We sell controls to builders of overhead cranes and hoists, under our own name and made under contract. They keep asking for a cross-rod position limit switch: strikers beside the track knock its arms round a quarter turn at a time. We'd sell about 12,000 a year. Going forward, the first strike has to cut fast travel and the second has to stop the trolley. A strike at the other end stops reverse. A fourth circuit is closed only in the home position. It has to remember its state once the striker has gone, even with the power off, and it must never step straight from one end limit to the other.

The strikers pass 40 to 50 mm from the pivot at up to 1.2 m/s. The circuits run at 250 V, 3 A AC-15, 10 A thermal, behind a 10 A gG fuse. The three travel circuits and the home one must all be forced open to IEC 60947-5-1 annex K. If a contact sticks with 10 N, 0.75 N m on the head must still open it. The crane's cable is 10.5 mm thick with eight 1 mm² cores, all of them used, so there's no earth. It lives in rain and dust: IP65.

It bolts to a bracket with four M4 screws from below, on a 48 mm square, which reach 4 to 6 mm into it. Keep it under 95 mm high, with a body no more than 85 mm square apart from the cable fitting. The turning arms must stay inside a 230 mm circle. It should weigh 0.4 kg at most, because the brackets are thin. Fitters wire it up on the crane once it's bolted down, so they need to bring the terminals out at least 80 mm to get at them.

The designer's answer:

## What the crane asks of the switch

There are four states, a quarter turn apart: reverse limit (-90°), home (0°), slow (+90°) and forward limit (180°).

| Position | Forward fast | Forward run | Reverse run | Home |
|---|---|---|---|---|
| -90° | closed | closed | open | open |
| 0° | closed | closed | closed | closed |
| +90° | open | closed | closed | open |
| 180° | open | open | closed | open |

Each circuit is normally closed, so a broken core in a travel circuit stops that motion. The static load to design for is 0.75 N m on the head. That is 15 N from a striker at 50 mm, or 19 N at 40 mm.

## Choosing the layout

| Question | Option | Outcome |
|---|---|---|
| Memory | Spring-return arm | Recloses once the striker has passed; out |
| | Electronic sensor | Needs a supply and forces nothing open; out |
| | Cross held by a detent | Chosen |
| Drive to the contacts | Gear stage | Four states already fit one turn; adds play for nothing |
| | Cams on the head's own shaft | Chosen |
| Contacts | Four decks of one, 10 mm each | 20 mm taller than two decks: 104 mm against 95 |
| | Two decks of two opposed contacts | Chosen; 83.9 mm overall |
| Box | Die-cast aluminium | A shell of about 75 cm³ gains 75 × (2.7 - 1.2) = 110 g, which uses up the mass limit, and it needs an earth |
| | Moulded PC-ABS | Chosen |

One turn holds all four states, but it also makes the two limits neighbours: 180° plus a quarter turn is -90°, where forward run is closed again. A lug under the hub therefore meets a lug on the fixed neck at -115° and +205°, 25° past each limit.

## Getting enough turn from a passing striker

A striker slides out along the arm and leaves its end. With a reach of 100 mm and a striker at 50 mm, that happens at arccos(50/100) = 60°, or about 62° with the arm's width. An 80 mm arm would let go at arccos(50/80) = 51°, before the contacts are fully open. So the rods are 200 mm long.

They are 6 mm square aluminium bars, one over the other, clamped between hub and cap. Crossing them at two heights leaves both uncut. At 0.75 N m the bending stress is 750/36 = 21 MPa. Steel bars would be nearly three times as heavy and would swing further past each position.

## A detent that finishes the turn

A hardened four-lobed star wheel sits between two sprung rollers. It is 14 mm across its seats and 24 mm over its tips, so each roller moves 5 mm.

- Spring rate: 81,500 × 0.85⁴ / (8 × 6.65³ × 9) = 2.0 N/mm.
- Force: 7.5 mm of compression gives 15 N when seated; 12.5 mm gives 25 N on a tip.
- Work to reach a tip: 2 × 20 N × 5 mm = 0.2 J over 45°, a mean of 0.25 N m.

With cams and seal I estimate a peak of 0.5 N m. The tips are sharp (0.5 mm radius), so the cross can hardly rest between positions. The rollers have no axles. They rub in greased acetal cradles, which damps the swing.

## Forcing the contacts open

Each cam lobe pushes a rigid follower, which pushes a bridge off two fixed contacts. Springs only close them. Two springs give each bridge 1.8 N.

The cam's base radius is 6 mm and its lobe 9 mm. A closed follower stands at 6.6 mm, so the springs bear fully on the contacts and 0.6 mm is left for tolerances and wear of the tips. The lift is 2.4 mm, and 2.3 mm on the home contact; with all play taken up, each break is about 2 mm. The lobes begin 57° after the last position, and with their rounded corners the lift is whole at about 58.5°. The two squares on the shaft add 1.5° of play, which makes 60°. The striker lets go at about 62°, so only 2° are left for all other tolerances.

A stuck contact adds 10 N × 3 mm / 0.40 rad = 0.08 N m before friction. I estimate 0.6 N m in all.

The lobes hold full lift for about 31° to each side of a position, and all but 0.1 mm of it to 33°, to cover the swing of the cross.

## Keeping the blow off the cams and the rain off the shaft

An oil-filled bronze bush, 8 × 12 × 12, carries the shaft in the neck. A 19 N push on the upper rod loads its upper end with 19 × 33.6/12 = 53 N. From the blow, the cams below receive mainly torque.

- Shaft: a greased O-ring with 1.5 mm cord in a 1.33 mm gap, a 12 % squeeze.
- Neck to cover: an O-ring with 2.5 mm cord in a 1.95 mm gap, 22 %.
- Cover to base: a 2 mm seal pressed to 1.6 mm, 20 %, running inside the cover screws.
- The hub's skirt overlaps a rim on the neck by 2 mm and sheds water. The bracket's screw holes are blind.

The grease is PAO. Silicone vapour would glaze the contacts in a closed box.

## Pieces, materials and processes

At 12,000 a year, moulds and progressive dies suit the repeated shapes.

| Pieces | Material | Process and what it asks |
|---|---|---|
| Base, cover | PC-ABS V0 | Injection moulded; 0.6° draft, one slide for the cable entry |
| Neck, hub, cap | PA6-GF30 | Injection moulded; the neck's bush seat and seal room are then bored, since draft would taper them |
| Detent case and lid, decks, end plate, followers | PA6-GF30 V0 | Injection moulded; decks open on one side |
| Cams, detent sliders | Acetal | Injection moulded |
| Shaft | Stainless 303 | Turned, squares milled |
| Rods | Aluminium 6061-T6 | Drawn bar, sawn to length |
| Star wheel | Sintered steel | Pressed in two levels, hardened |
| Bridges, fixed contacts | Brass C260 | Stamped, silver plated |
| Clamp plates | Steel DC01 | Stamped, zinc plated |
| Springs | Spring steel (detent), stainless 304 (contacts) | Coiled |
| Cover seal | EPDM | Rubber moulded |

Bought: silver-nickel contact rivets, rollers, bush, O-rings, washers, clip, M20 gland, ferrules, inserts, nuts and screws.

## Eight cores and a half that lifts off

The cable enters through an M20 gland in the back wall. Its locknut drops into a half hexagon in the base, so it needs no spanner. The cores run along the floor, make a loop in front of the switch and rise through four eyes to the terminals. Each is at least 160 mm long from the gland. With the top lifted 100 mm, the farthest terminal is about 124 mm from the gland.

## Building it upside down

1. Fit O-ring, bush, shaft, thrust washer and clip to the neck. Screw the neck to the cover from inside.
2. With the cover upside down, add the detent case, star wheel, sliders, rollers, springs and lid.
3. Load each deck and its cam from the open side. Close the stack with the end plate and two long screws.
4. Fit hub, rods and cap, then the cover seal.
5. On the crane, bolt the base down, wire the terminals and close the box with four screws.

One corner of each shaft square is cut off, so hub, star wheel and cams fit at one angle only. For service, four screws and the eight terminals release the whole switch from the base.

## Check against the brief

| Target | Verdict |
|---|---|
| Four circuits, state kept, no step between limits | Circuits and memory met by cams and detent. The stop acts 25° past a limit, before the star's tip at 45°, but its lugs' strength against a further strike is still to be worked out |
| Striker at 40 to 50 mm | Met at 40 mm: about 68° of turn, 60° needed. Not shown at 50 mm: about 62°, before tolerances of cams, rod fit and mounting. Add these up before release; rods of 220 mm would give about 64° |
| 1.2 m/s | To be tested |
| 250 V, 3 A AC-15, 10 A thermal, 10 A gG fuse | To be tested, with a short circuit behind the fuse |
| Annex K | To be tested; lift is 2.4 mm, 2.3 mm on home |
| 10 N stuck contact at 0.75 N m | To be tested; estimate 0.6 N m |
| IP65 | To be tested |
| M4 fixings on 48 mm | Met; holes 6.7 mm deep |
| Cable, no earth | Cable met: gland takes 6 to 12 mm. No earth: 3.3 mm of solid wall or 6 mm of air and surface between live parts and shaft, to be checked against the standard's distances |
| Height 95 mm | Met: 83.9 mm |
| Body 85 mm square | Met: 75 mm |
| 230 mm circle | Met: 200 mm |
| 0.4 kg | Met by estimate: about 0.3 kg |
| 80 mm lift for wiring | Met: 100 mm |

These points stay open:

- **Swing.** At full speed I estimate 19° past the seat at a friction of 0.13, but 33° at 0.04, which is the very edge of the lobes. Beyond the two limits the end stop cuts it short at 25°. If the friction measures that low, the cams need wider lobes.
- **A dry detent.** Past the striker the springs have about 0.1 N m to spare when greased, but only 0.03 N m when dry at a friction of 0.3. Unless the grease proves to last, stronger springs are needed.
- **Crossed heights.** The striker's face must cover 70 to 82 mm above the bracket. The buyer has yet to confirm this.
- **The end stop is no buffer.** The track must have no further striker beyond a limit, which is also a question to the buyer.

design.py (build123d, millimetres) builds the pieces and their assembly, and ends with product, the parts list, where each made piece names the folder of its shop programs. Its other words: bodies: what moves as one, the first standing still; joins: how the copies of a body hold; joints: a tree, each at 0 in the pose drawn; holds_by: the pair that keeps a setting, or hand, or load; stops: copies that meet at the end of a range; followers: pushed along until they touch; springs: their two ends; cables: drawn only; order: each copy with the way it comes from, and how far; show: about six seconds of the product at work; stands: false if it is held, hung or bolted down; mounted: what a wall, door or bench holds; part_of: the larger machine; yearly: how many are made in a year; spec: the ratings, loads, sizes and flows of such a product. Part 1 of 2:

FILE: design.py
"""Cross-rod position limit switch for overhead cranes: four detented positions between end stops, four cam-opened contacts."""

import math

from build123d import *


# ---- Outside
BOX, BOX_R = 75, 5  # across the front; the same in depth
FOOT_D, FOOT_H, FOOT_PITCH = 10, 1.7, 48
BASE_H, BASE_EDGE_R = 29.4, 1
COVER_H, TOP_EDGE_R = 23, 0.4
NECK_D, NECK_H = 52, 3.7
COLLAR_D, COLLAR_H = 53, 4.5
SKIRT_D, SKIRT_H = 48, 6.3
CONE_D, CONE_H = 42.5, 6.7
CAP_D, CAP_H = 41.5, 7.7
ROD, ROD_L, LOWER_ROD_Z = 6, 200, 73
ROD_R = 0.3  # corners of the drawn bar
DRAFT = 0.6  # degrees, on the deep moulded walls
TURNING_GAP = 0.5  # under the skirt
CLAMP_GAP = 0.4  # the cap bears on the rods and not on the hub

# ---- Mouldings in general
WALL, THIN_WALL, RIB, ROOT_R = 2.5, 2, 1.5, 0.7
PLAY, SLIDING_PLAY, LEAD_IN = 0.1, 0.15, 0.3  # a side in slots and sockets; a side in guides; chamfer on spigots and seats
PILOT_D, CLEAR_D, BOSS_D = 2.4, 3.3, 6.4  # for ST2.9 thread-forming screws
BOSS_SINK = 1.2  # a boss or spigot enters the next piece so far and clocks it
PEG_D = 5.4  # hollow spigots round the cap screws and tie screws

# ---- Box
POST_PITCH, POST_R, RIM_R = 63, 2.9, 4.6  # cover screws; the rim runs inside them
LIP, GROOVE_W, GROOVE_H = 1, 1.6, 3  # in the cover's rim
TONGUE_W, TONGUE_H = 1.2, 1.4  # on the base's rim
SEAL_W, SEAL_H = 1.1, 2  # squeezed by 20 %
SEAL_PIP_D, SEAL_PIP_PITCH = 2, 30  # pips keep it in the groove while the cover is off
COVER_ROOF, COVER_LAND = 2.8, 4  # under the neck; under the screw heads
M4_CLEAR, M4_HEAD_ROOM = 4.5, 8.6
KEY_X, KEY_W, KEY_H = -21, 3, 1.2  # a nib on the back rim lets the cover on one way only
INSERT_D, INSERT_ROOT_D, INSERT_MOUTH = 6.3, 5.3, 5.7  # M4 heat-set inserts: crest and root of the knurl; mouth of the tapered hole
INSERT_L, FOOT_INSERT_L, INSERT_ROOM = 8, 5.7, 1  # in the posts; in the feet; the feet's holes are so much deeper
FOOT_BOSS_D, FOOT_BOSS_TOP = 11, 8.4  # blind: the crane's M4 screws come from below, enter 4 to 6 and stay outside the seal
POST_CORE, POST_CORE_R = 6.6, 2.6  # the corner posts are cored from below
ENTRY_D, ENTRY_Z = 20.5, 17  # for an M20 x 1.5 gland to EN 62444
GLAND_D, GLAND_THREAD, GLAND_AF, GLAND_BORE = 20, 9, 24, 14
GLAND_WASHER_T, GLAND_WASHER_SET, LOCKNUT_T = 1.2, 1, 3.5
CRADLE_W, CRADLE_T, CRADLE_TOP = 34, 5.5, 16  # half a hexagon holds the locknut while the gland is screwed in

# ---- Neck and shaft
NECK_WALL, NECK_ROOF = 3.4, 2.8
NECK_SCREW_R, NECK_SCREW_ANGLES = 16.5, (0, 80, 180, -80)  # uneven, so that the neck and its stop go on one way only
NECK_PAD_D, NECK_PAD_H, NECK_PILOT_L = 9.4, 1, 7.5
GASKET_BORE, GASKET_CORD, GASKET_SET = 43, 2.5, 1.95  # O-ring, squeezed across by 22 %, whatever the roof gives under the screws
WEIR_D, WEIR_H, GASKET_LEAD = 44, 3.3, 1  # wall on the cover inside that ring; length of the neck's lead-in
STOP_R, HUB_LUG_ANGLE = 15, 90  # inside of the two stop lugs; the hub's hangs under the lower rod
STOP_OVERRUN = 25  # degrees past the last positions, short of the next snap and within the cams' dwell
SHED_D, SHED_H, DRAIN_W = 41.6, 2.5, 2  # rim inside the skirt that keeps water from the shaft, and its two drains
SPIGOT_D = 16.2  # carries the bush and centres cover and detent case
BORE, BUSH_D, BUSH_L, BUSH_PRESS = 8, 12, 12, 0.1  # oil-filled bush to ISO 2795; its seat is so much smaller
SEAT_STOCK = 0.15  # a side, for boring the bush's seat and the O-ring's room
RING_BORE, RING_CORD = BORE, 1.5  # greased O-ring, not stretched
RING_ROOM_D, RING_ROOM, RING_LIP = 10.6, 2, 1  # its bored room squeezes it by 12 %
RING_PASS_D, RING_LEAD_ANGLE = 7.2, 20  # the clip's groove passes the ring without touching it, then a cone opens the ring
JOURNAL_D = BORE - 0.05
SHOULDER_D, SHOULDER_T = 11.5, 1.2  # the shaft's collar
THRUST_D, THRUST_T, END_PLAY = 14, 1, 0.3
CLIP_GROOVE_D, CLIP_D, CLIP_T, CLIP_GROOVE_W, CLIP_LAND = 6, 12, 0.7, 0.75, 1.2  # DIN 6799 6
HUB_SQUARE, HUB_SQUARE_L, HUB_SQUARE_D = 6, 5, 7.8  # across flats, length, across corners
CAM_SQUARE, CAM_SQUARE_D, SQUARE_R = 5, 6.5, 0.5
SQUARE_PLAY = 0.06  # off the shaft: 0.7 degrees in the hub and 0.8 in the cams
MASTER_ANGLE = 45  # this corner of both squares is cut off, so that hub and cams go on one way only
STACK_PLAY = 0.4  # along the shaft, over the star wheel and under the shaft's end
SHAFT_TAP, SHAFT_TAP_L, SHAFT_DRILL, SHAFT_DRILL_L, SHAFT_NOSE = 4, 8.5, 3.3, 11, 0.8  # M4; lead-in for the cams

# ---- Hub and cap
ROD_GROOVE = 6.2  # at the mouth, 6.1 at the floor, for 6 mm square bar
LAND_PITCH, LAND_L = 28, 12  # each rod is pinched between hub and cap
HUB_SEAT, HUB_POCKET_D = 3.8, 12.6  # level with the shaft's end: the hub screw clamps its washer on steel
MASTER_PEG_D = 6.6  # one stouter spigot lets the cap on one way only
CAP_SCREW_PITCH, CAP_BOSS_D, M3_CLEAR, M3_HEAD_ROOM, CAP_SCREW_SINK = 18, 9.2, 3.4, 6.2, 3.5
NUT_AF, NUT_T, NUT_H, NUT_CROWN_D, NUT_SEAT = 5.5, 2.4, 4, 5.2, 8.6  # ISO 10511 M3, trapped in the hub
NUT_RIB_R, NUT_CRUSH = 0.5, 0.2  # three crush ribs hold each nut while the cap is off
MARK_X, MARK_R, MARK_DEPTH = 15, 2.5, 0.3  # pointer on the home arm
ZERO_X, ZERO_R = 31.5, 4  # the mark on the cover that it points at

# ---- Detent: 15 N a spring when seated and 25 N on a tip give 0.5 N m with cams and seal.
# Star, rollers and sliders run in PAO lithium grease, -40 to 120 C. Nothing in the box contains silicone, whose vapour glazes the contacts.
# The rollers rub in their cradles, which damps the swing of the cross.
# The flanks stand at 35 to 24 degrees: after the striker the springs have 0.1 N m or more to spare, and 0.03 when run dry at a friction of 0.3.
STAR_TIP_R, STAR_SEAT_R, STAR_FLANK_R, STAR_POINT_R, STAR_T = 12, 7, 8, 0.5, 6.5
STAR_RECESS_D = 8.4  # for the shaft's land under the clip
ROLLER_D, ROLLER_L = 5, 8  # DIN 5402 roller
SLIDER_W, SLIDER_L, SLIDER_BACK, SLIDER_FORK, SLIDER_TRAVEL = 11.6, 13, 4.2, 7.9, 5.5  # lengths from the roller's axis
SLIDER_NOSE_W = 7  # the cheeks end level with the roller's axis, clear of the star's flanks
DETENT_WIRE, DETENT_SPRING_D, DETENT_COILS, DETENT_FREE = 0.85, 7.5, 9, 23.8
NIB_W, NIB_H, SLIDER_NIB_L, CASE_NIB_L = 2, 5.2, 3, 1.2  # a nib enters each end of the spring and keeps it in while the lid is off
RAMP_L, RAMP_H, SLOT_LEAD = 1, 1.4, 0.5  # lead-ins at the springs' pockets; at slots and guides
CASE_L, CASE_R, CASE_BOX_L, STAR_ROOM_R, CASE_PILOT_H = 64, 6, 43, 12.6, 4.5
CASE_DROP = 8  # below the cover's top: a straight driver passes the cover's rim to the upper terminals
EAR_X, EAR_Y, EAR_D, EAR_H = 28, (13, 14), 7.4, 3.7  # screws into the cover; the left pair stands wider, which keys the switch
LID_T = 2

# ---- Cam switch: two decks, each with two opposed double-break contacts
# The cams' tracks and the followers' noses and sliding faces carry a thin film of the detent's grease.
DECK_L, DECK_W, DECK_WAIST, DECK_R = 48, 46, 39, 2
DECK_PITCH, DECK_FLOOR, DECK_END = 10, 1.8, 1.7
TIE_PITCH, TIE_POST_D = 32, 6.6
PLATE_T, SPINE_W, SPINE_H, PLATE_POCKET = 2.5, 14, 0.5, 1.2  # end plate
EYE_X, EYE_Y, EYE_L, EYE_W = 28.9, 14.5, 7.6, 7  # its four eyes carry the cores and keep them off the box's rim
CAM_BASE_R, CAM_LOBE_R, CAM_FLANK_R, CAM_NOSE_R = 6, 9, 10, 0.8
CAM_DWELL, CAM_RISE = 33, 23  # degrees of full lift on each side of a position, more than the cross swings; degrees of flank
# The middle of each lobe at home, the positions that it spans and its radius; upper track first
RUN_LOBES, SLOW_LOBES = ((90, 1, CAM_LOBE_R), (0, 1, CAM_LOBE_R)), ((-135, 2, CAM_LOBE_R), (0, 3, CAM_LOBE_R - PLAY))
CAM_TRACK, CAM_HUB_D, CAM_BEARING_D, CAM_ROOM_R = 3, 10.4, 10.7, 9.4
CAM_CORE_W, CAM_CORE_H, CAM_FLOOR = 2, 1.8, 2  # the lobes are cored; the slow cam's end is shut, so that it goes on last and right way up
CAM_GAP = 0.6  # follower to cam when closed, for tolerances and wear of the tips
FOLLOWER_T, FOLLOWER_L, FOLLOWER_STEP, FOLLOWER_WEB = 3, 13, 0.9, 2.6
STRIP_T, STRIP_W, STRIP_BEND_R, STRIP_R = 1.2, 8, 1.5, 0.6  # fixed contacts and bridges
LEG_X, LEG_START = 10.8, 3.3  # back of the fixed contact's short leg; where it begins
TERMINAL_Y, TERMINAL_END, TERMINAL_X = 16, 22.8, 18.5  # back of the terminal leg; its end; its screw
TERMINAL_D, TERMINAL_PITCH, TERMINAL_SCREW_L, TERMINAL_COLLAR_H = 3.5, 0.6, 7, 1.2  # M3.5 for 0.8 N m, four threads in strip and collar
TIP_Y, TIP_D, TIP_H, RIVET_D, TAIL_D, TAIL_H = 6.2, 3.5, 0.8, 1.8, 2.8, 0.6  # contact rivets
BRIDGE_L, BRIDGE_W = 17.8, 5.4
CONTACT_WIRE, CONTACT_SPRING_D, CONTACT_COILS, CONTACT_FREE = 0.4, 4, 7, 8.8  # 1.8 N a bridge
SADDLE_X, SADDLE_L, SADDLE_H = 20.5, 3, 1.9  # ribs over and under the outer end of each contact spring keep it in line
CLAMP_T, CLAMP_W, CLAMP_L, CLAMP_BEND_R, CLAMP_HOLE = 0.8, 7.6, 9, 0.6, 3.7
FERRULE, FERRULE_L, FERRULE_OFFSET = 1.4, 8, 2.55  # crimped square on a 1 mm2 core
CABLE_D, CABLE_TAIL, CORE_D, CORE_LAY_R, CORE_BEND_R = 10.5, 55, 2.1, 3.2, 6.5  # 8 x 1 mm2
CORE_PITCH, CORE_Z = 2.3, 5.3  # the cores lie side by side on the floor
SLACK_Y, SLACK_W, SLACK_TOP = -24.6, 16, 27  # service loops, which stand in the bay before the switch
# For a core to a (rear, upper) terminal: its lane from the middle, its angle in the cable, y where its dive begins and ends
CORE_WAYS = {(True, False): (0, -67.5, 30.5, 24.5), (True, True): (1, -22.5, 28, 25.5), (False, True): (2, 22.5, 24, 25), (False, False): (3, 67.5, 22.5, 20)}
CORE_RISES = {True: (31.4, 11), False: (30, 13.5)}  # to the upper and the lower deck: x of the rise, y of the run toward it

# ---- Fasteners: thread, length, head across, head height
COVER_SCREW, CAP_SCREW = (4, 12, 8, 3.1), (3, 14, 5.6, 2.4)  # ISO 7045
HUB_SCREW, HUB_WASHER = (SHAFT_TAP, 8, 7.6, 2.2), (4.3, 12, 1)  # ISO 7380; ISO 7093 bore, outside and thickness
SHORT_SCREW, TIE_SCREW = (2.9, 9.5, 5.5, 2.4), (2.9, 32, 5.5, 2.4)  # thread-forming
TERMINAL_SCREW = (TERMINAL_D, TERMINAL_SCREW_L, 7, 2.6)

# ---- Use: a striker that passes 50 from the axis turns the cross 62 degrees, past the snap at 50.
# The tips part at 37 and the lift of 2.4 is whole at 60, by rigid parts alone: with all play taken up each break is 2 (IEC 60947-5-1 annex K).
POSITIONS = (-90, 0, 90, 180)
STRIKE_R, FORCING_TORQUE = 50, 0.75  # mm at most, and 40 at least; N m to force the contacts open

# ---- Worked out
SLOPE = math.tan(math.radians(DRAFT))
SPLIT_Z = FOOT_H + BASE_H
NECK_Z = SPLIT_Z + COVER_H
COLLAR_TOP = NECK_H + COLLAR_H
HUB_Z, HUB_H = NECK_Z + COLLAR_TOP + TURNING_GAP, SKIRT_H + CONE_H
CAP_Z = HUB_Z + HUB_H + CLAMP_GAP
ROD_FLOOR = LOWER_ROD_Z - ROD / 2 - HUB_Z
ROD_ROOF = LOWER_ROD_Z + 1.5 * ROD - CAP_Z
COVER_WALL = 2 * LIP + GROOVE_W
SEAL_LINE = LIP + GROOVE_W / 2
HEAD_RANGE = [POSITIONS[0] - STOP_OVERRUN, POSITIONS[-1] + STOP_OVERRUN]
STOP_SPAN = (360 - HEAD_RANGE[1] + HEAD_RANGE[0]) / 2
HUB_SINK = HUB_SQUARE_L - HUB_SEAT
SEAT_Z = HUB_Z - HUB_SINK
BUSH_SEAT_D = BUSH_D - BUSH_PRESS
THRUST_Z = SEAT_Z - SHOULDER_T
RING_Z = THRUST_Z - RING_LIP - RING_ROOM / 2
BUSH_Z = RING_Z - RING_ROOM / 2 - BUSH_L
CLIP_TOP = BUSH_Z - END_PLAY - THRUST_T
SQUARE_TOP = CLIP_TOP - CLIP_GROOVE_W - CLIP_LAND
RING_LEAD = (JOURNAL_D - RING_PASS_D) / 2 / math.tan(math.radians(RING_LEAD_ANGLE))
ROOM_H = DECK_PITCH - DECK_FLOOR
SLIDING_H = ROOM_H - 2 * SLIDING_PLAY
SOCKET_D = PEG_D + 2 * PLAY
CASE_Z, CASE_H = NECK_Z - CASE_DROP, THIN_WALL + ROOM_H
DETENT_Z = CASE_Z - CASE_H + ROOM_H / 2
DECK_Z = [CASE_Z - CASE_H - LID_T - k * DECK_PITCH for k in range(2)]
CONTACT_Z = [z - DECK_FLOOR - ROOM_H / 2 for z in DECK_Z]
PLATE_Z = DECK_Z[1] - DECK_PITCH
STAR_Z = CONTACT_Z[0] + DECK_PITCH / 2
STAR_H = SQUARE_TOP + CLIP_LAND - STACK_PLAY - STAR_Z
SHAFT_Z = CONTACT_Z[1] - DECK_PITCH / 2 + CAM_FLOOR + STACK_PLAY
SHAFT_L = SEAT_Z + HUB_SQUARE_L - SHAFT_Z
ROLLER_X = STAR_SEAT_R + ROLLER_D / 2
DETENT_SEAT_X, DETENT_END_X = ROLLER_X + SLIDER_BACK, CASE_L / 2 - THIN_WALL
CHANNEL_W = SLIDER_W + 2 * PLAY
NOSE_X = CAM_BASE_R + CAM_GAP
BRIDGE_X = LEG_X + STRIP_T + 2 * TIP_H
CONTACT_SEAT_X, CONTACT_END_X = BRIDGE_X + STRIP_T, DECK_L / 2 - DECK_END
CONTACT_TRAVEL = CONTACT_END_X - NOSE_X - FOLLOWER_L
BEND_END_X = LEG_X + STRIP_T + STRIP_BEND_R
WIRE_Y = TERMINAL_Y + STRIP_T + FERRULE / 2
CLAMP_Y = TERMINAL_Y + STRIP_T + FERRULE
CLAMP_HEEL = TERMINAL_X - BEND_END_X
WALL_Y = BOX / 2 - (SPLIT_Z - ENTRY_Z) * SLOPE
EARS = [(side * EAR_X, way * y) for side, y in zip((1, -1), EAR_Y) for way in (1, -1)]
MASTER_PEG = (CAP_SCREW_PITCH / 2, CAP_SCREW_PITCH / 2)
ON_BASE = (Align.CENTER, Align.CENTER, Align.MIN)
FROM_ORIGIN = (Align.MIN, Align.CENTER)


def up(z):
    return Plane.XY.offset(z)


def down(z):
    return Plane((0, 0, z), x_dir=(1, 0, 0), z_dir=(0, 0, -1))


def square_pattern(pitch):
    return GridLocations(pitch, pitch, 2, 2)


def tie_pattern():
    return GridLocations(0, TIE_PITCH, 1, 2)


def neck_pattern(radius=NECK_SCREW_R):
    return Locations(*[Rot(0, 0, degrees) * Pos(radius, 0) for degrees in NECK_SCREW_ANGLES])


def saddle_pattern():
    return GridLocations(2 * SADDLE_X, 2 * TIP_Y, 2, 2)


def polar(radius, degrees):
    return Vector(radius, 0).rotate(Axis.Z, degrees)


def edges_at(part, z):
    return part.edges().filter_by(lambda e: all(abs((e @ t).Z - z) < 0.01 for t in (0, 0.5, 1)))


def rims(part, z, diameter):
    """The round edges of one diameter at one height."""
    return [e for e in part.edges().filter_by(GeomType.CIRCLE) if abs(e.arc_center.Z - z) < 0.01 and abs(2 * e.radius - diameter) < 0.25]


def extrude_drafted(part, amount, mode=Mode.ADD):
    """Extrudes the part's last sketch with the mould's draft: it narrows away from its plane."""
    plane = part.pending_face_planes[0]
    prisms = extrude(amount=amount, dir=plane.z_dir, mode=Mode.PRIVATE).solids()
    add([p.draft([f for f in p.faces() if abs(f.normal_at().dot(plane.z_dir)) < 0.5], plane, DRAFT) for p in prisms], mode=mode)


def rim_outline(inset):
    """A line along the box's rim, so far in from the outside. It passes inside the four cover screws."""
    post_r = POST_R + inset
    post = BOX - POST_PITCH + 2 * post_r
    with BuildSketch() as rim:
        Rectangle(BOX - 2 * inset, BOX - 2 * inset)
        with square_pattern(BOX):
            RectangleRounded(post, post, post_r, mode=Mode.SUBTRACT)
        fillet([v for v in rim.vertices() if max(abs(v.X), abs(v.Y)) > BOX / 2 - inset - 0.01], RIM_R - inset)
    return rim.sketch


def rim_band(width):
    with BuildSketch() as band:
        add(rim_outline(SEAL_LINE - width / 2))
        add(rim_outline(SEAL_LINE + width / 2), mode=Mode.SUBTRACT)
    return band.sketch


def master_square(flats):
    """The corners of a square, clockwise, with the one at MASTER_ANGLE cut off like an octagon's."""
    corners = [polar(flats / 2 / math.cos(math.radians(22.5)), MASTER_ANGLE + turn) for turn in (22.5, -22.5)]
    return corners + [polar(flats / math.sqrt(2), MASTER_ANGLE - turn) for turn in (90, 180, 270)]


def drive_square(flats):
    """The hole for one of the shaft's squares."""
    with BuildSketch() as hole:
        Polygon(*reversed(master_square(flats)), align=None)
        fillet(hole.vertices(), SQUARE_R)
    return hole.sketch


def sector(inside, outside, middle, span):
    with BuildSketch() as lug:
        Circle(outside)
        Circle(inside, mode=Mode.SUBTRACT)
        Polygon((0, 0), polar(2 * outside, middle - span / 2), polar(2 * outside, middle + span / 2), align=None, mode=Mode.INTERSECT)
    return lug.sketch


def ramp(x, top, width):
    """The wedge to take off a wall that faces the axis at x: it squeezes a spring on its way in."""
    with BuildPart() as wedge:
        with BuildSketch(Plane.XZ):
            Polygon((x, top - RAMP_H), (x + RAMP_L, top), (x, top), align=None)
        extrude(amount=width / 2, both=True)
    return wedge.part


def entry_plane(depth):
    """Parallel to the back wall at the cable entry, so far in from its outside, looking into the box."""
    return Plane((0, WALL_Y, ENTRY_Z), x_dir=(1, 0, 0), z_dir=Vector(0, -1, SLOPE)).offset(depth)


# ---- Box

def make_base():
    floor, nut_room = FOOT_H + WALL, LOCKNUT_T + 2 * SLIDING_PLAY
    with BuildPart() as base:
        with BuildSketch(down(SPLIT_Z)):
            RectangleRounded(BOX, BOX, BOX_R)
        extrude_drafted(base, BASE_H)
        fillet(base.edges().group_by(Axis.Z)[0], BASE_EDGE_R)
        with BuildSketch(down(SPLIT_Z)):
            add(rim_outline(WALL))
        extrude_drafted(base, SPLIT_Z - floor, Mode.SUBTRACT)
        fillet(edges_at(base, floor), ROOT_R)
        with BuildSketch(up(SPLIT_Z)):
            add(rim_band(TONGUE_W))
        extrude(amount=TONGUE_H)
        # Key for the cover
        with BuildSketch(up(floor)), Locations((KEY_X, BOX / 2 - WALL - LEAD_IN)):
            Rectangle(KEY_W, WALL)
        extrude_drafted(base, SPLIT_Z + KEY_H - floor)
        # Feet
        with BuildSketch(down(FOOT_H)), square_pattern(FOOT_PITCH):
            Circle(FOOT_D / 2)
        extrude(amount=FOOT_H)
        with BuildSketch(up(floor)), square_pattern(FOOT_PITCH):
            Circle(FOOT_BOSS_D / 2)
        extrude_drafted(base, FOOT_BOSS_TOP - floor)
        with BuildSketch(), square_pattern(FOOT_PITCH):
            Circle(INSERT_MOUTH / 2)
        extrude_drafted(base, FOOT_INSERT_L + INSERT_ROOM, Mode.SUBTRACT)
        # Corner posts
        with BuildSketch(up(FOOT_H)), square_pattern(POST_PITCH):
            RectangleRounded(POST_CORE, POST_CORE, POST_CORE_R)
        extrude_drafted(base, BASE_H - INSERT_L - RIB, Mode.SUBTRACT)
        with BuildSketch(down(SPLIT_Z)), square_pattern(POST_PITCH):
            Circle(INSERT_MOUTH / 2)
        extrude_drafted(base, INSERT_L + RIB, Mode.SUBTRACT)
        # The cable entry at the back, and the cradle that the locknut drops into, cored from below
        with BuildSketch(up(floor)), Locations((0, WALL_Y - WALL - CRADLE_T / 2 + LIP / 2)):
            RectangleRounded(CRADLE_W, CRADLE_T + LIP, ROOT_R)
        extrude_drafted(base, CRADLE_TOP - floor)
        with BuildSketch(entry_plane(WALL)):
            RegularPolygon(GLAND_AF / 2 + PLAY, 6, major_radius=False)
        extrude(amount=nut_room, mode=Mode.SUBTRACT)
        with BuildSketch(Plane.XZ.offset(-BOX / 2)), Locations((0, ENTRY_Z)):
            Circle(ENTRY_D / 2)
        extrude(amount=LIP + WALL + CRADLE_T, mode=Mode.SUBTRACT)
        with BuildPart(mode=Mode.SUBTRACT) as cores:
            with BuildSketch(up(FOOT_H)), Locations((0, WALL_Y - WALL - nut_room / 2)), GridLocations(GLAND_AF, 0, 2, 1):
                RectangleRounded(CRADLE_W - GLAND_AF - 2 * THIN_WALL, nut_room - 2 * LEAD_IN, ROOT_R)
            extrude_drafted(cores, CRADLE_TOP - 2 * THIN_WALL - FOOT_H)
            with BuildSketch(entry_plane(0)):
                RegularPolygon(GLAND_AF / 2 + THIN_WALL, 6, major_radius=False)
            extrude(amount=WALL + CRADLE_T, mode=Mode.SUBTRACT)
    return base.part


def make_cover():
    ceiling = COVER_H - COVER_ROOF
    boss_end = CASE_Z - BOSS_SINK - SPLIT_Z
    with BuildPart() as cover:
        with BuildSketch():
            RectangleRounded(BOX, BOX, BOX_R)
        extrude_drafted(cover, COVER_H)
        fillet(cover.edges().group_by(Axis.Z)[-1], TOP_EDGE_R)
        with BuildSketch():
            add(rim_outline(COVER_WALL))
        extrude_drafted(cover, ceiling, Mode.SUBTRACT)
        fillet(edges_at(cover, ceiling), ROOT_R)
        extrude(rim_band(GROOVE_W), GROOVE_H, mode=Mode.SUBTRACT)
        # Notch for the base's key and mark of the home position
        with Locations((KEY_X, BOX / 2 - COVER_WALL)):
            Box(KEY_W, WALL, KEY_H + 2 * PLAY, align=ON_BASE, mode=Mode.SUBTRACT)
        with BuildSketch(down(COVER_H)), Locations((ZERO_X, 0)):
            RegularPolygon(ZERO_R, 3, rotation=180)
        extrude(amount=MARK_DEPTH, mode=Mode.SUBTRACT)
        # Cover screws, sunk and outside the seal
        with BuildSketch(down(COVER_H)), square_pattern(POST_PITCH):
            Circle(M4_HEAD_ROOM / 2)
        extrude_drafted(cover, COVER_H - COVER_LAND, Mode.SUBTRACT)
        with BuildSketch(down(COVER_LAND)), square_pattern(POST_PITCH):
            Circle(M4_CLEAR / 2)
        extrude_drafted(cover, COVER_LAND, Mode.SUBTRACT)
        # Seat of the neck, inside a weir that carries the gasket
        with BuildSketch(up(COVER_H)):
            Circle(WEIR_D / 2)
            Circle(WEIR_D / 2 - RIB, mode=Mode.SUBTRACT)
        extrude_drafted(cover, WEIR_H)
        chamfer(rims(cover, COVER_H + WEIR_H, WEIR_D), LEAD_IN)
        with BuildSketch(down(ceiling)), neck_pattern():
            Circle(NECK_PAD_D / 2)
        extrude(amount=NECK_PAD_H)
        with Locations(up(COVER_H)):
            Hole(SPIGOT_D / 2, COVER_ROOF)
            with neck_pattern():
                CounterBoreHole(CLEAR_D / 2, BOSS_D / 2 + PLAY / 2, BOSS_SINK, COVER_ROOF + NECK_PAD_H)
        chamfer(rims(cover, COVER_H, SPIGOT_D), LEAD_IN)
        # Bosses for the detent case, tied to the walls
        with BuildSketch(down(ceiling)), Locations(*[(math.copysign(EAR_X + BOX / 2 - LIP, x) / 2, y) for x, y in EARS]):
            Rectangle(BOX / 2 - LIP - EAR_X, RIB)
        extrude_drafted(cover, 2 * RIB)
        with BuildSketch(down(ceiling)), Locations(*EARS):
            Circle(BOSS_D / 2)
        extrude_drafted(cover, ceiling - boss_end)
        chamfer(rims(cover, boss_end, BOSS_D), LEAD_IN)
        with BuildSketch(up(boss_end)), Locations(*EARS):
            Circle(PILOT_D / 2)
        extrude_drafted(cover, COVER_H - RIB - boss_end, Mode.SUBTRACT)
    return cover.part


def make_cover_seal():
    with BuildPart() as seal:
        extrude(rim_band(SEAL_W), SEAL_H)
        with BuildSketch(down(SEAL_H)), PolarLocations(BOX / 2 - SEAL_LINE, 4), GridLocations(0, SEAL_PIP_PITCH, 1, 2):
            Circle(SEAL_PIP_D / 2)
        extrude(amount=SEAL_H / 2)
    return seal.part


# ---- Neck, shaft and head

def moulded_neck():
    ceiling = COLLAR_TOP - NECK_ROOF
    thrust, spigot_end, rebate = THRUST_Z - NECK_Z, BUSH_Z - NECK_Z, WEIR_D / 2 + GASKET_SET
    stop, stop_h = HUB_LUG_ANGLE + HEAD_RANGE[1] + STOP_SPAN, ROD_FLOOR - WALL
    with BuildPart() as neck:
        with BuildSketch(down(NECK_H)):
            Circle(NECK_D / 2)
        extrude_drafted(neck, NECK_H)
        with BuildSketch(up(NECK_H)):
            Circle(COLLAR_D / 2)
        extrude_drafted(neck, COLLAR_H)
        with BuildSketch(up(COLLAR_TOP)):
            Circle(SHED_D / 2)
            Circle(SHED_D / 2 - RIB, mode=Mode.SUBTRACT)
            Rectangle(SHED_D, DRAIN_W, mode=Mode.SUBTRACT)
        extrude(amount=SHED_H)
        # Cored from below, with a chamfered rebate that slides over the gasket
        with BuildSketch():
            Circle(NECK_D / 2 - NECK_WALL)
        extrude_drafted(neck, ceiling, Mode.SUBTRACT)
        fillet(edges_at(neck, ceiling), ROOT_R)
        with BuildSketch():
            Circle(rebate)
        extrude_drafted(neck, WEIR_H, Mode.SUBTRACT)
        Cone(rebate + GASKET_CORD - GASKET_SET, rebate - PLAY, GASKET_LEAD, align=ON_BASE, mode=Mode.SUBTRACT)
        for reach, depth in ((NECK_D / 2 - NECK_WALL / 2, ceiling - WEIR_H - 2 * SLIDING_PLAY), (NECK_SCREW_R, 2 * RIB)):
            with BuildSketch(down(ceiling)), neck_pattern(reach / 2 + BORE / 4):
                Rectangle(reach - BORE / 2, RIB)
            extrude_drafted(neck, depth)
        # The end stop, which the hub's lug meets from either side, cored from below
        with BuildSketch(up(COLLAR_TOP)):
            add(sector(STOP_R, SHED_D / 2 - RIB / 2, stop, STOP_SPAN))
        extrude_drafted(neck, stop_h)
        with BuildSketch(up(ceiling)), Locations(polar((STOP_R + SHED_D / 2 - RIB / 2) / 2, stop)):
            Circle(PILOT_D / 2)
        extrude_drafted(neck, NECK_ROOF + stop_h - THIN_WALL, Mode.SUBTRACT)
        # Screw bosses
        with BuildSketch(down(ceiling)), neck_pattern():
            Circle(BOSS_D / 2)
        extrude_drafted(neck, ceiling + BOSS_SINK)
        with BuildSketch(up(-BOSS_SINK)), neck_pattern():
            Circle(PILOT_D / 2)
        extrude_drafted(neck, NECK_PILOT_L, Mode.SUBTRACT)
        # Spigot: the bush stops on a shoulder and closes the O-ring's room
        with BuildSketch(down(ceiling)):
            Circle(SPIGOT_D / 2)
        extrude_drafted(neck, ceiling - spigot_end)
        with BuildSketch(up(spigot_end)):
            Circle(BUSH_SEAT_D / 2 - SEAT_STOCK)
        extrude_drafted(neck, BUSH_L, Mode.SUBTRACT)
        with Locations(up(spigot_end)):
            Cone(BUSH_D / 2 + LEAD_IN, BUSH_D / 2 - LEAD_IN, 2 * LEAD_IN, align=ON_BASE, mode=Mode.SUBTRACT)
        with BuildSketch(up(spigot_end + BUSH_L)):
            Circle(RING_ROOM_D / 2 - SEAT_STOCK)
        extrude_drafted(neck, RING_ROOM, Mode.SUBTRACT)
        with Locations(up(COLLAR_TOP)):
            CounterBoreHole(BORE / 2 + 2 * PLAY, SHOULDER_D / 2 + 5 * PLAY, COLLAR_TOP - thrust, COLLAR_TOP - thrust + RING_LIP)
        chamfer(rims(neck, spigot_end, SPIGOT_D) + rims(neck, -BOSS_SINK, BOSS_D), LEAD_IN)
    return neck.part


def make_neck():
    with BuildPart() as neck:
        add(moulded_neck())
        # The bush's seat and the O-ring's room are bored straight and in line
        with Locations(up(BUSH_Z - NECK_Z)):
            Cylinder(BUSH_SEAT_D / 2, BUSH_L, align=ON_BASE, mode=Mode.SUBTRACT)
            Cylinder(RING_ROOM_D / 2, BUSH_L + RING_ROOM, align=ON_BASE, mode=Mode.SUBTRACT)
    return neck.part


def make_shaft():
    square_top, clip_top, thrust, seat = (z - SHAFT_Z for z in (SQUARE_TOP, CLIP_TOP, THRUST_Z, SEAT_Z))
    steps = [(CAM_SQUARE_D, 0, square_top), (RING_PASS_D, square_top, clip_top - CLIP_GROOVE_W), (CLIP_GROOVE_D, clip_top - CLIP_GROOVE_W, clip_top),
             (JOURNAL_D, clip_top, thrust), (SHOULDER_D, thrust, seat), (HUB_SQUARE_D, seat, SHAFT_L)]
    with BuildPart() as shaft:
        with BuildSketch(Plane.XZ):
            Polygon((0, 0), *[(d / 2, z) for d, z0, z1 in steps for z in (z0, z1)], (0, SHAFT_L), align=None)
        revolve(axis=Axis.Z)
        chamfer(rims(shaft, 0, CAM_SQUARE_D), SHAFT_NOSE + LEAD_IN)
        chamfer(rims(shaft, square_top, RING_PASS_D) + rims(shaft, SHAFT_L, HUB_SQUARE_D), LEAD_IN)
        # Lead-in for the O-ring
        with BuildSketch(Plane.XZ):
            Polygon((RING_PASS_D / 2, clip_top), (JOURNAL_D / 2, clip_top), (JOURNAL_D / 2, clip_top + RING_LEAD), align=None)
        revolve(axis=Axis.Z, mode=Mode.SUBTRACT)
        for flats, start, length in ((CAM_SQUARE, 0, square_top), (HUB_SQUARE, seat, HUB_SQUARE_L)):
            with BuildSketch(up(start)):
                Circle(SHOULDER_D / 2)
                Polygon(*reversed(master_square(flats - SQUARE_PLAY)), align=None, mode=Mode.SUBTRACT)
            extrude(amount=length, mode=Mode.SUBTRACT)
        with Locations(up(SHAFT_L)):
            CounterBoreHole(SHAFT_DRILL / 2, SHAFT_TAP / 2, SHAFT_TAP_L, SHAFT_DRILL_L)
    return shaft.part


def make_hub():
    underside, ceiling = ROD_FLOOR - WALL, HUB_H - WALL
    skirt_r, cone_r = SKIRT_D / 2, CONE_D / 2
    with BuildPart() as hub:
        with BuildSketch(Plane.XZ):
            Polygon((0, ceiling), (cone_r - RIB, ceiling), (skirt_r - WALL - SKIRT_H * SLOPE, SKIRT_H), (skirt_r - WALL, 0),
                    (skirt_r, 0), (skirt_r - SKIRT_H * SLOPE, SKIRT_H), (cone_r, HUB_H), (0, HUB_H), align=None)
        revolve(axis=Axis.Z)
        # Trough under the lower rod, ribs behind its flanks, nut bosses
        with BuildPart() as webs:
            with BuildSketch(down(ceiling)):
                Rectangle(ROD_GROOVE + 2 * THIN_WALL, 2 * SKIRT_D)
                with PolarLocations(0, 3, -45, 135):
                    Rectangle(2 * SKIRT_D, RIB + 2 * PLAY)
                with square_pattern(CAP_SCREW_PITCH):
                    Circle(CAP_BOSS_D / 2)
            extrude_drafted(webs, ceiling - underside)
            with Locations(up(underside)):
                Cone(skirt_r - WALL / 4, cone_r - RIB / 4, ceiling - underside, align=ON_BASE, mode=Mode.INTERSECT)
        with BuildSketch(down(ceiling)):
            Circle(HUB_POCKET_D / 2 + THIN_WALL)
        extrude_drafted(hub, ceiling)
        with BuildSketch(down(0)):
            Circle(SHOULDER_D / 2)
        extrude(amount=HUB_SINK)
        # Lug of the end stop
        with BuildSketch(down(underside)):
            add(sector(STOP_R, SHED_D / 2 - RIB - TURNING_GAP, -HUB_LUG_ANGLE, STOP_SPAN))
        extrude_drafted(hub, underside - LEAD_IN)
        with BuildSketch(down(HUB_H)):
            Rectangle(ROD_GROOVE, 2 * SKIRT_D)
        extrude_drafted(hub, HUB_H - ROD_FLOOR, Mode.SUBTRACT)
        fillet(edges_at(hub, ROD_FLOOR).filter_by(Axis.Y), ROD_R)
        # Two lands bear the upper rod near the rim
        with BuildSketch(up(HUB_H)), GridLocations(LAND_PITCH, 0, 2, 1):
            Rectangle(LAND_L, ROD - 2 * ROD_R)
        extrude(amount=CLAMP_GAP / 2)
        # Seat on the shaft
        with BuildSketch(down(HUB_H)):
            Circle(HUB_POCKET_D / 2)
        extrude_drafted(hub, HUB_H - HUB_SEAT, Mode.SUBTRACT)
        with BuildSketch(up(-HUB_SINK)):
            add(drive_square(HUB_SQUARE))
        extrude(amount=HUB_SQUARE_L, mode=Mode.SUBTRACT)
        chamfer(hub.faces().filter_by(Plane.XY).group_by(Axis.Z)[0].sort_by(SortBy.AREA)[0].inner_wires()[0].edges(), LEAD_IN)
        # Cap screws and their nuts
        with Locations(up(HUB_H)), square_pattern(CAP_SCREW_PITCH):
            CounterBoreHole(M3_CLEAR / 2, SOCKET_D / 2, BOSS_SINK + 2 * PLAY, HUB_H - NUT_SEAT)
        with Locations(up(HUB_H)), Locations(MASTER_PEG):
            Hole(MASTER_PEG_D / 2 + PLAY, BOSS_SINK + 2 * PLAY)
        with BuildSketch(down(NUT_SEAT)), square_pattern(CAP_SCREW_PITCH):
            RegularPolygon(NUT_AF / 2 + PLAY, 6, major_radius=False)
            with PolarLocations(NUT_AF / 2 - NUT_CRUSH + NUT_RIB_R, 3, 30):
                Circle(NUT_RIB_R, mode=Mode.SUBTRACT)
        extrude(amount=NUT_SEAT - underside, mode=Mode.SUBTRACT)
    return hub.part


def make_cap():
    with BuildPart() as cap:
        with BuildSketch():
            Circle(CAP_D / 2)
        extrude_drafted(cap, CAP_H)
        fillet(cap.edges().group_by(Axis.Z)[-1], TOP_EDGE_R)
        # Cored from below between the rod's channel, the screw bosses and the ribs
        with BuildSketch():
            Circle(CAP_D / 2 - THIN_WALL)
            Rectangle(CAP_D, ROD_GROOVE + 2 * THIN_WALL, mode=Mode.SUBTRACT)
            with square_pattern(CAP_SCREW_PITCH):
                Circle(CAP_BOSS_D / 2, mode=Mode.SUBTRACT)
            with PolarLocations(0, 3, 45, 135):
                Rectangle(CAP_D, RIB, mode=Mode.SUBTRACT)
        extrude_drafted(cap, ROD_ROOF, Mode.SUBTRACT)
        with BuildSketch():
            Rectangle(2 * CAP_D, ROD_GROOVE)
        extrude_drafted(cap, ROD_ROOF, Mode.SUBTRACT)
        fillet(edges_at(cap, ROD_ROOF).filter_by(Axis.X).sort_by(SortBy.LENGTH)[-2:], ROD_R)
        # Two lands press on the lower rod near the rim
        with BuildSketch(down(0)), GridLocations(0, LAND_PITCH, 1, 2):
            Rectangle(RIB, LAND_L)
        extrude(amount=CLAMP_GAP / 2)
        # Sunk screws; their spigots locate the cap on the hub
        with BuildSketch(up(-BOSS_SINK)):
            with square_pattern(CAP_SCREW_PITCH):
                Circle(PEG_D / 2)
            with Locations(MASTER_PEG):
                Circle(MASTER_PEG_D / 2)
        extrude(amount=BOSS_SINK)
        chamfer(edges_at(cap, -BOSS_SINK), LEAD_IN)
        with BuildSketch(down(CAP_H)), square_pattern(CAP_SCREW_PITCH):
            Circle(M3_HEAD_ROOM / 2)
        extrude_drafted(cap, CAP_SCREW_SINK, Mode.SUBTRACT)
        with Locations(up(CAP_H)), square_pattern(CAP_SCREW_PITCH):
            Hole(M3_CLEAR / 2, CAP_H + BOSS_SINK)
        with BuildSketch(down(CAP_H)), Locations((MARK_X, 0)):
            RegularPolygon(MARK_R, 3)
        extrude(amount=MARK_DEPTH, mode=Mode.SUBTRACT)
    return cap.part


def make_rod():
    with BuildPart() as rod:
        with BuildSketch(Plane.YZ):
            RectangleRounded(ROD, ROD, ROD_R)
        extrude(amount=ROD_L / 2, both=True)
    return rod.part


# ---- Detent

def nib_windows():
    """The room under the case's two nibs, which the mould reaches through the floor."""
    with BuildPart() as windows:
        with GridLocations(2 * DETENT_END_X - CASE_NIB_L, 0, 2, 1):
            Box(CASE_NIB_L + 2 * PLAY, NIB_W + 2 * PLAY, THIN_WALL + (ROOM_H - NIB_H) / 2, align=ON_BASE)
    return windows.part


def make_detent_case():
    stop_x, nib_top = ROLLER_X + SLIDER_L + SLIDER_TRAVEL, THIN_WALL + (ROOM_H + NIB_H) / 2
    with BuildPart() as case:
        with BuildSketch():
            RectangleRounded(CASE_L, DECK_WAIST, CASE_R)
        extrude(amount=THIN_WALL)
        with BuildSketch(up(THIN_WALL)):
            RectangleRounded(CASE_BOX_L, DECK_WAIST, DECK_R + RIB)
            RectangleRounded(CASE_BOX_L - 2 * RIB, DECK_WAIST - 2 * RIB, DECK_R, mode=Mode.SUBTRACT)
            Circle(STAR_ROOM_R + THIN_WALL)
            RectangleRounded(CASE_L, CHANNEL_W + 2 * THIN_WALL, DECK_R)
            with tie_pattern():
                Rectangle(TIE_POST_D - 2 * PLAY, TIE_POST_D)
            Circle(STAR_ROOM_R, mode=Mode.SUBTRACT)
            Rectangle(2 * stop_x, CHANNEL_W, mode=Mode.SUBTRACT)
            Rectangle(2 * DETENT_END_X, SLIDER_FORK, mode=Mode.SUBTRACT)
        extrude_drafted(case, ROOM_H)
        # Each spring slides down a ramp and over a nib
        with BuildSketch(up(THIN_WALL)), GridLocations(2 * DETENT_END_X, 0, 2, 1):
            Rectangle(2 * CASE_NIB_L, NIB_W)
        extrude_drafted(case, nib_top - THIN_WALL)
        add(nib_windows(), mode=Mode.SUBTRACT)
        with PolarLocations(0, 2):
            add([ramp(DETENT_END_X, CASE_H, SLIDER_FORK), ramp(DETENT_END_X - CASE_NIB_L, nib_top, NIB_W)], mode=Mode.SUBTRACT)
        # Pilot on the neck's spigot
        with BuildSketch(down(0)):
            Circle(SPIGOT_D / 2 + THIN_WALL)
        extrude_drafted(case, CASE_PILOT_H)
        with BuildSketch(up(-CASE_PILOT_H)):
            Circle(SPIGOT_D / 2)
        extrude_drafted(case, CASE_PILOT_H + THIN_WALL, Mode.SUBTRACT)
        chamfer(rims(case, -CASE_PILOT_H, SPIGOT_D), LEAD_IN)
        # Ears
        with BuildSketch(up(THIN_WALL)), Locations(*EARS):
            Circle(EAR_D / 2)
        extrude(amount=EAR_H - THIN_WALL)
        with Locations(down(0)), Locations(*EARS):
            CounterBoreHole(CLEAR_D / 2, BOSS_D / 2 + PLAY / 2, BOSS_SINK, EAR_H)
        # Spigots through the lid into the first deck, with the tie screws' holes
        top = CASE_H + LID_T + BOSS_SINK
        with BuildSketch(up(CASE_H)), tie_pattern():
            Circle(PEG_D / 2)
        extrude(amount=top - CASE_H)
        chamfer(rims(case, top, PEG_D), LEAD_IN)
        with BuildSketch(down(top)), tie_pattern():
            Circle(CLEAR_D / 2)
        extrude_drafted(case, top - CASE_H, Mode.SUBTRACT)
        with BuildSketch(down(CASE_H)), tie_pattern():
            Circle(PILOT_D / 2 + PLAY / 2)
        extrude_drafted(case, CASE_H, Mode.SUBTRACT)
    return case.part


def make_detent_lid():
    with BuildPart() as lid:
        with BuildSketch() as outline:
            Rectangle(DECK_L, DECK_WAIST)
            Rectangle(CASE_L, CHANNEL_W + 2 * THIN_WALL)
            fillet(outline.vertices(), DECK_R)
            Circle(CAM_BEARING_D / 2, mode=Mode.SUBTRACT)
            with tie_pattern():
                Circle(SOCKET_D / 2, mode=Mode.SUBTRACT)
            with saddle_pattern():
                Rectangle(SADDLE_L + 2 * SLIDING_PLAY, RIB + 2 * SLIDING_PLAY, mode=Mode.SUBTRACT)
        extrude(amount=LID_T)
    return lid.part


def star_outline():
    """Four round seats for the rollers, and from each an arched flank to a sharp tip."""
    seat, point = Vector(ROLLER_X, 0), polar(STAR_TIP_R - STAR_POINT_R, 45)
    to_seat, to_point, span = STAR_FLANK_R + ROLLER_D / 2, STAR_FLANK_R - STAR_POINT_R, point - seat
    angle = math.degrees(math.acos((to_seat**2 + span.length**2 - to_point**2) / (2 * to_seat * span.length)))
    centre = seat + span.normalized().rotate(Axis.Z, angle) * to_seat
    foot, head = (centre + (p - centre).normalized() * STAR_FLANK_R for p in (seat, point))
    middle = centre + (foot + head - centre * 2).normalized() * STAR_FLANK_R
    with BuildSketch() as star:
        with BuildLine():
            for quarter in range(0, 360, 90):
                arcs = [[(foot.X, -foot.Y), (STAR_SEAT_R, 0), foot], [foot, middle, head], [head, polar(STAR_TIP_R, 45), (head.Y, head.X)],
                        [(p.Y, p.X) for p in (head, middle, foot)]]
                for arc in arcs:
                    ThreePointArc(*[Vector(p).rotate(Axis.Z, quarter) for p in arc])
        make_face()
    return star.sketch


def make_star_wheel():
    with BuildPart() as star:
        Cylinder(CAM_HUB_D / 2, STAR_H - STAR_T, align=ON_BASE)
        with BuildSketch(up(STAR_H - STAR_T)):
            add(star_outline())
        extrude(amount=STAR_T)
        fillet(rims(star, STAR_H - STAR_T, CAM_HUB_D), STAR_POINT_R)
        extrude(drive_square(CAM_SQUARE), STAR_H, mode=Mode.SUBTRACT)
        with Locations(down(STAR_H)):
            Cone(STAR_RECESS_D / 2, STAR_RECESS_D / 2 - 2 * PLAY, CLIP_LAND, align=ON_BASE, mode=Mode.SUBTRACT)
    return star.part


def make_detent_slider():
    half, cheek = SLIDER_W / 2, SLIDER_NOSE_W / 2
    with BuildPart() as slider:
        with BuildSketch():
            Polygon((0, -cheek), (half - cheek, -half), (SLIDER_L, -half), (SLIDER_L, half), (half - cheek, half), (0, cheek), align=None)
            with Locations((SLIDER_BACK, 0)):
                Rectangle(SLIDER_L, SLIDER_FORK, align=FROM_ORIGIN, mode=Mode.SUBTRACT)
        extrude_drafted(slider, SLIDING_H / 2)
        with BuildSketch():
            RectangleRounded(SLIDER_BACK + SLIDER_NIB_L, NIB_W, ROOT_R, align=FROM_ORIGIN)
        extrude_drafted(slider, NIB_H / 2)
        mirror(about=Plane.XY)
        # The roller's cradle
        Cylinder(ROLLER_D / 2 + PLAY / 2, SLIDING_H, mode=Mode.SUBTRACT)
    return slider.part


# ---- Cam switch

def deck_outline():
    bay = BEND_END_X - 4 * PLAY - RIB
    with BuildSketch() as outline:
        Rectangle(DECK_L, DECK_W)
        with GridLocations(0, 2 * DECK_W, 1, 2):
            Rectangle(2 * bay, 2 * DECK_W - DECK_WAIST, mode=Mode.SUBTRACT)
        fillet([v for v in outline.vertices() if abs(v.X) > bay + 1], DECK_R)
    return outline.sketch

def make_contact_deck():
    guide, end = FOLLOWER_T / 2 + SLIDING_PLAY, DECK_L / 2
    behind, before = LEG_X - PLAY, LEG_X + STRIP_T + PLAY
    under, over, hook = TERMINAL_Y - PLAY, TERMINAL_Y + STRIP_T + PLAY, BEND_END_X - 4 * PLAY
    side, lifted = BRIDGE_L / 2 + 3 * PLAY, CONTACT_SEAT_X + CONTACT_TRAVEL + 2 * PLAY
    tail, spring, collar = TAIL_D / 2 + 3 * PLAY, CONTACT_SPRING_D / 2 + 3 * PLAY, (TERMINAL_D + STRIP_T) / 2 + 3 * PLAY
    # One quarter of the walls: x from, x to, y from, y to
    strips = [
        (CAM_BASE_R, BRIDGE_X - TIP_H, guide, LEG_START - PLAY),  # front guide of the follower
        (lifted, end, guide, TIP_Y - spring),  # rear guide, and inner side of the spring's pocket
        (lifted, end, TIP_Y + spring, side + RIB),  # outer side of the spring's pocket
        (before, end, side, side + RIB),  # between the contact chamber and the terminal
        (CONTACT_END_X, end, 0, under),  # end wall
        (CAM_BASE_R, behind, guide, TIP_Y - tail),  # behind the contact leg, on each side of the rivet's tail
        (CAM_BASE_R / 2, behind, TIP_Y + tail, TIP_Y + tail + RIB),
        (behind - RIB, behind, TIP_Y + tail, DECK_WAIST / 2),
        (before, before + RIB, side, under),  # inside the fixed contact's bend
        (before, TERMINAL_X - collar, under - RIB, under),  # under the terminal, on each side of its collar
        (TERMINAL_X + collar, end, under - RIB, under),
        (behind - RIB, hook, over, DECK_WAIST / 2),  # over the bend
        (hook - RIB, hook, over, DECK_W / 2),  # barrier beside the terminal screw
        (0, behind, DECK_WAIST / 2 - RIB, DECK_WAIST / 2),  # waist
        (0, RIB / 2, CAM_BASE_R, TIE_PITCH / 2),  # tie post to cam chamber
    ]
    slots = [(CAM_BASE_R, CONTACT_END_X - LIP, -guide, guide), (behind, before, LEG_START, under - STRIP_BEND_R), (BEND_END_X + 2 * SLOT_LEAD, end, under, over)]
    with BuildPart() as deck:
        extrude(deck_outline(), DECK_FLOOR)
        with BuildSketch(up(DECK_FLOOR)) as walls:
            Circle(LEG_X - 2 * PLAY)
            Rectangle(DECK_L, 2 * guide, mode=Mode.SUBTRACT)
            for x0, x1, y0, y1 in strips:
                with GridLocations(x0 + x1, y0 + y1, 2, 2):
                    Rectangle(x1 - x0, y1 - y0)
            with tie_pattern():
                Circle(TIE_POST_D / 2)
            Circle(CAM_ROOM_R, mode=Mode.SUBTRACT)
            fillet([v for v in walls.vertices() if math.dist((abs(v.X), abs(v.Y)), (before, under)) < 0.01], STRIP_BEND_R - PLAY)
        extrude_drafted(deck, ROOM_H)
        # Lead-ins for the followers, the fixed contacts and the springs
        for x0, x1, y0, y1 in slots:
            with BuildSketch(down(DECK_PITCH)), GridLocations(x0 + x1, y0 + y1, 2, 2 if y0 > 0 else 1):
                Rectangle(x1 - x0 + 2 * SLOT_LEAD, y1 - y0 + 2 * SLOT_LEAD)
            extrude(amount=SLOT_LEAD, taper=45, mode=Mode.SUBTRACT)
        with PolarLocations(0, 2), GridLocations(0, 2 * TIP_Y, 1, 2):
            add(ramp(CONTACT_END_X, DECK_PITCH, CONTACT_SPRING_D), mode=Mode.SUBTRACT)
        # Saddles for its own springs, and on the back for those of the deck before
        with BuildSketch(up(DECK_FLOOR)), saddle_pattern():
            Rectangle(SADDLE_L + 2 * LIP, RIB)
        extrude(amount=SADDLE_H)
        with BuildSketch(down(0)), saddle_pattern():
            Rectangle(SADDLE_L, RIB)
        extrude(amount=SADDLE_H)
        chamfer(edges_at(deck, -SADDLE_H), LEAD_IN)
        Cylinder(CAM_BEARING_D / 2, DECK_FLOOR, align=ON_BASE, mode=Mode.SUBTRACT)
        # Spigots on top and sockets beneath stack the decks and sheathe the tie screws
        with BuildSketch(up(DECK_PITCH)), tie_pattern():
            Circle(PEG_D / 2)
        extrude(amount=BOSS_SINK)
        with BuildSketch(down(DECK_PITCH + BOSS_SINK)), tie_pattern():
            Circle(CLEAR_D / 2)
        extrude_drafted(deck, DECK_PITCH + BOSS_SINK, Mode.SUBTRACT)
        with tie_pattern():
            Cylinder(SOCKET_D / 2, BOSS_SINK + PLAY, align=ON_BASE, mode=Mode.SUBTRACT)
        chamfer(rims(deck, 0, SOCKET_D) + rims(deck, 0, CAM_BEARING_D), LEAD_IN)
    return deck.part


def make_end_plate():
    with BuildPart() as plate:
        with BuildSketch():
            add(deck_outline())
            with GridLocations(0, 2 * EYE_Y, 1, 2):
                RectangleRounded(2 * (EYE_X + RIB) + EYE_L, EYE_W + 2 * RIB, DECK_R + RIB)
            with GridLocations(2 * EYE_X, 2 * EYE_Y, 2, 2):
                RectangleRounded(EYE_L, EYE_W, DECK_R, mode=Mode.SUBTRACT)
        extrude(amount=PLATE_T)
        chamfer([e for f in plate.faces().filter_by(Plane.XY) for eye in f.inner_wires() for e in eye.edges()], LEAD_IN)
        with BuildSketch(down(0)), saddle_pattern():
            Rectangle(SADDLE_L, RIB)
        extrude(amount=SADDLE_H)
        chamfer(edges_at(plate, -SADDLE_H), LEAD_IN)
        with BuildSketch(up(PLATE_T)):
            RectangleRounded(SPINE_W, DECK_WAIST, DECK_R)
        extrude(amount=SPINE_H)
        Cylinder(CAM_BEARING_D / 2, PLATE_POCKET, align=ON_BASE, mode=Mode.SUBTRACT)
        with Locations(down(0)), tie_pattern():
            CounterBoreHole(CLEAR_D / 2, SOCKET_D / 2, BOSS_SINK + PLAY, PLATE_T + SPINE_H)
        chamfer(rims(plate, 0, SOCKET_D) + rims(plate, 0, CAM_BEARING_D), LEAD_IN)
    return plate.part


def cam_track(dwell, radius):
    """A lobe about +x, at full lift for so many degrees to each side."""
    crest, foot = polar(radius, dwell), polar(CAM_BASE_R, dwell + CAM_RISE)
    with BuildSketch() as track:
        with BuildLine():
            RadiusArc(crest, foot, -CAM_FLANK_R)
            mirror(about=Plane.XZ)
            ThreePointArc((crest.X, -crest.Y), (radius, 0), crest)
            ThreePointArc(foot, (-CAM_BASE_R, 0), (foot.X, -foot.Y))
        make_face()
        fillet(track.vertices().sort_by_distance((0, 0, 0))[-2:], CAM_NOSE_R)
    return track.sketch


def cam(lobes, floor):
    """The two tracks of one deck, back to back on one hub. A lobe holds its contact open in neighbouring positions."""
    core_r = CAM_HUB_D / 2 + 2 * PLAY + CAM_CORE_W / 2
    with BuildPart() as drum:
        Cylinder(CAM_HUB_D / 2, DECK_PITCH)
        chamfer(drum.edges().filter_by(GeomType.CIRCLE), LEAD_IN)
        for (middle, positions, radius), way in zip(lobes, (1, -1)):
            dwell = 45 * (positions - 1) + CAM_DWELL
            extrude(cam_track(dwell, radius).rotate(Axis.Z, middle), CAM_TRACK, dir=(0, 0, way))
            with BuildSketch(up(way * CAM_TRACK)):
                with BuildLine(mode=Mode.PRIVATE) as path:
                    CenterArc((0, 0), core_r, middle - dwell + CAM_RISE / 4, 2 * dwell - CAM_RISE / 2)
                SlotArc(path.edge(), CAM_CORE_W)
            extrude(amount=CAM_CORE_H, dir=(0, 0, -way), mode=Mode.SUBTRACT)
        with BuildSketch(up(floor - DECK_PITCH / 2)):
            add(drive_square(CAM_SQUARE))
        extrude(amount=DECK_PITCH, mode=Mode.SUBTRACT)
        ends = drum.faces().filter_by(Plane.XY).filter_by(lambda f: abs(f.center().Z) > DECK_PITCH / 2 - PLAY)
        chamfer([e for f in ends for hole in f.inner_wires() for e in hole.edges()], LEAD_IN)
    return drum.part


def make_run_cam():
    """Turned over on its master corner it is the same."""
    return cam(RUN_LOBES, 0)


def make_slow_cam():
    return cam(SLOW_LOBES, CAM_FLOOR)


def make_follower():
    """Its nose is set to one side: turned over, it rides on the deck's other track."""
    shoulder, half = CAM_LOBE_R + CAM_GAP - NOSE_X, SLIDING_H / 2
    with BuildPart() as follower:
        with BuildSketch():
            Polygon((0, half), (0, FOLLOWER_STEP), (shoulder, FOLLOWER_STEP), (shoulder, -half), (FOLLOWER_L, -half), (FOLLOWER_L, half), align=None)
            with Locations((BRIDGE_X + STRIP_T / 2 - NOSE_X, -FOLLOWER_WEB)):
                Rectangle(STRIP_T + 2 * PLAY, SLIDING_H, mode=Mode.SUBTRACT)
        extrude(amount=FOLLOWER_T / 2, both=True)
        fillet(follower.edges().filter_by(Axis.Y).group_by(Axis.X)[0], FOLLOWER_T / 2 - PLAY)
        chamfer(follower.edges().filter_by(Axis.Z).group_by(Axis.Y)[0], LEAD_IN)
    return follower.part


def bridge_corners():
    """The blank: a notch straddles the follower's web, and a tongue fills its slot."""
    arm, notch, tongue = BRIDGE_W / 2, SLIDING_H / 2 - FOLLOWER_WEB, -SLIDING_H / 2
    half = [(FOLLOWER_T / 2, tongue, STRIP_R), (FOLLOWER_T / 2, -arm, STRIP_R / 2), (BRIDGE_L / 2, -arm, 2 * STRIP_R), (BRIDGE_L / 2, arm, 2 * STRIP_R),
            (FOLLOWER_T / 2 + STRIP_R / 2, arm, STRIP_R), (FOLLOWER_T / 2 + STRIP_R / 2, notch, STRIP_R / 2)]
    return half + [(-x, y, r) for x, y, r in reversed(half)]


def make_bridge():
    with BuildPart() as bridge:
        with BuildSketch() as blank:
            Polygon(*[(x, y) for x, y, _ in bridge_corners()], align=None)
            for x, y, radius in bridge_corners():
                fillet(blank.vertices().sort_by_distance((x, y, 0))[0], radius)
            with GridLocations(2 * TIP_Y, 0, 2, 1):
                Circle(RIVET_D / 2, mode=Mode.SUBTRACT)
        extrude(amount=STRIP_T)
    return bridge.part


def make_fixed_contact():
    """The origin is on the face of the terminal, at its screw; the contact leg points to -y."""
    back, start, end = LEG_X - TERMINAL_X, LEG_START - TERMINAL_Y - STRIP_T, TERMINAL_END - TERMINAL_X
    with BuildPart() as contact:
        with BuildSketch() as section:
            Polygon((back, 0), (back, start), (back + STRIP_T, start), (back + STRIP_T, -STRIP_T), (end, -STRIP_T), (end, 0), align=None)
            fillet(section.vertices().sort_by_distance((back + STRIP_T, -STRIP_T, 0))[0], STRIP_BEND_R)
            fillet(section.vertices().sort_by_distance((back, 0, 0))[0], STRIP_BEND_R + STRIP_T)
        extrude(amount=STRIP_W / 2, both=True)
        fillet(contact.edges().filter_by(Axis.X).group_by(Axis.Y)[0] + contact.edges().filter_by(Axis.Y).group_by(Axis.X)[-1], STRIP_R)
        with BuildSketch(Plane.XZ):
            Circle((TERMINAL_D + STRIP_T) / 2)
        extrude(amount=STRIP_T + TERMINAL_COLLAR_H)
        with Locations(Plane.XZ):
            Hole(TERMINAL_D / 2, STRIP_T + TERMINAL_COLLAR_H)
        with Locations(Plane.YZ.offset(back)), Locations((TIP_Y - TERMINAL_Y - STRIP_T, 0)):
            Hole(RIVET_D / 2, STRIP_T)
    return contact.part


def make_clamp_plate():
    """Its heel stands on the terminal, so that the plate lies square on the wire."""
    heel, toe = -CLAMP_HEEL, CLAMP_L - CLAMP_HEEL
    with BuildPart() as plate:
        with BuildSketch() as section:
            Polygon((heel, CLAMP_T), (heel, -FERRULE), (heel + CLAMP_T, -FERRULE), (heel + CLAMP_T, 0), (toe, 0), (toe, CLAMP_T), align=None)
            fillet(section.vertices().sort_by_distance((heel + CLAMP_T, 0, 0))[0], CLAMP_BEND_R)
            fillet(section.vertices().sort_by_distance((heel, CLAMP_T, 0))[0], CLAMP_BEND_R + CLAMP_T)
        extrude(amount=CLAMP_W / 2, both=True)
        fillet(plate.edges().filter_by(Axis.Y).group_by(Axis.X)[-1], STRIP_R)
        with Locations(Plane.XZ):
            Hole(CLAMP_HOLE / 2, CLAMP_T)
    return plate.part


def ring(bore, outside, height):
    with BuildPart() as tube:
        with BuildSketch():
            Circle(outside / 2)
            Circle(bore / 2, mode=Mode.SUBTRACT)
        extrude(amount=height)
    return tube.part


def make_detent_spring():
    return ring(DETENT_SPRING_D - 2 * DETENT_WIRE, DETENT_SPRING_D, DETENT_END_X - DETENT_SEAT_X)


def make_contact_spring():
    return ring(CONTACT_SPRING_D - 2 * CONTACT_WIRE, CONTACT_SPRING_D, CONTACT_END_X - CONTACT_SEAT_X)
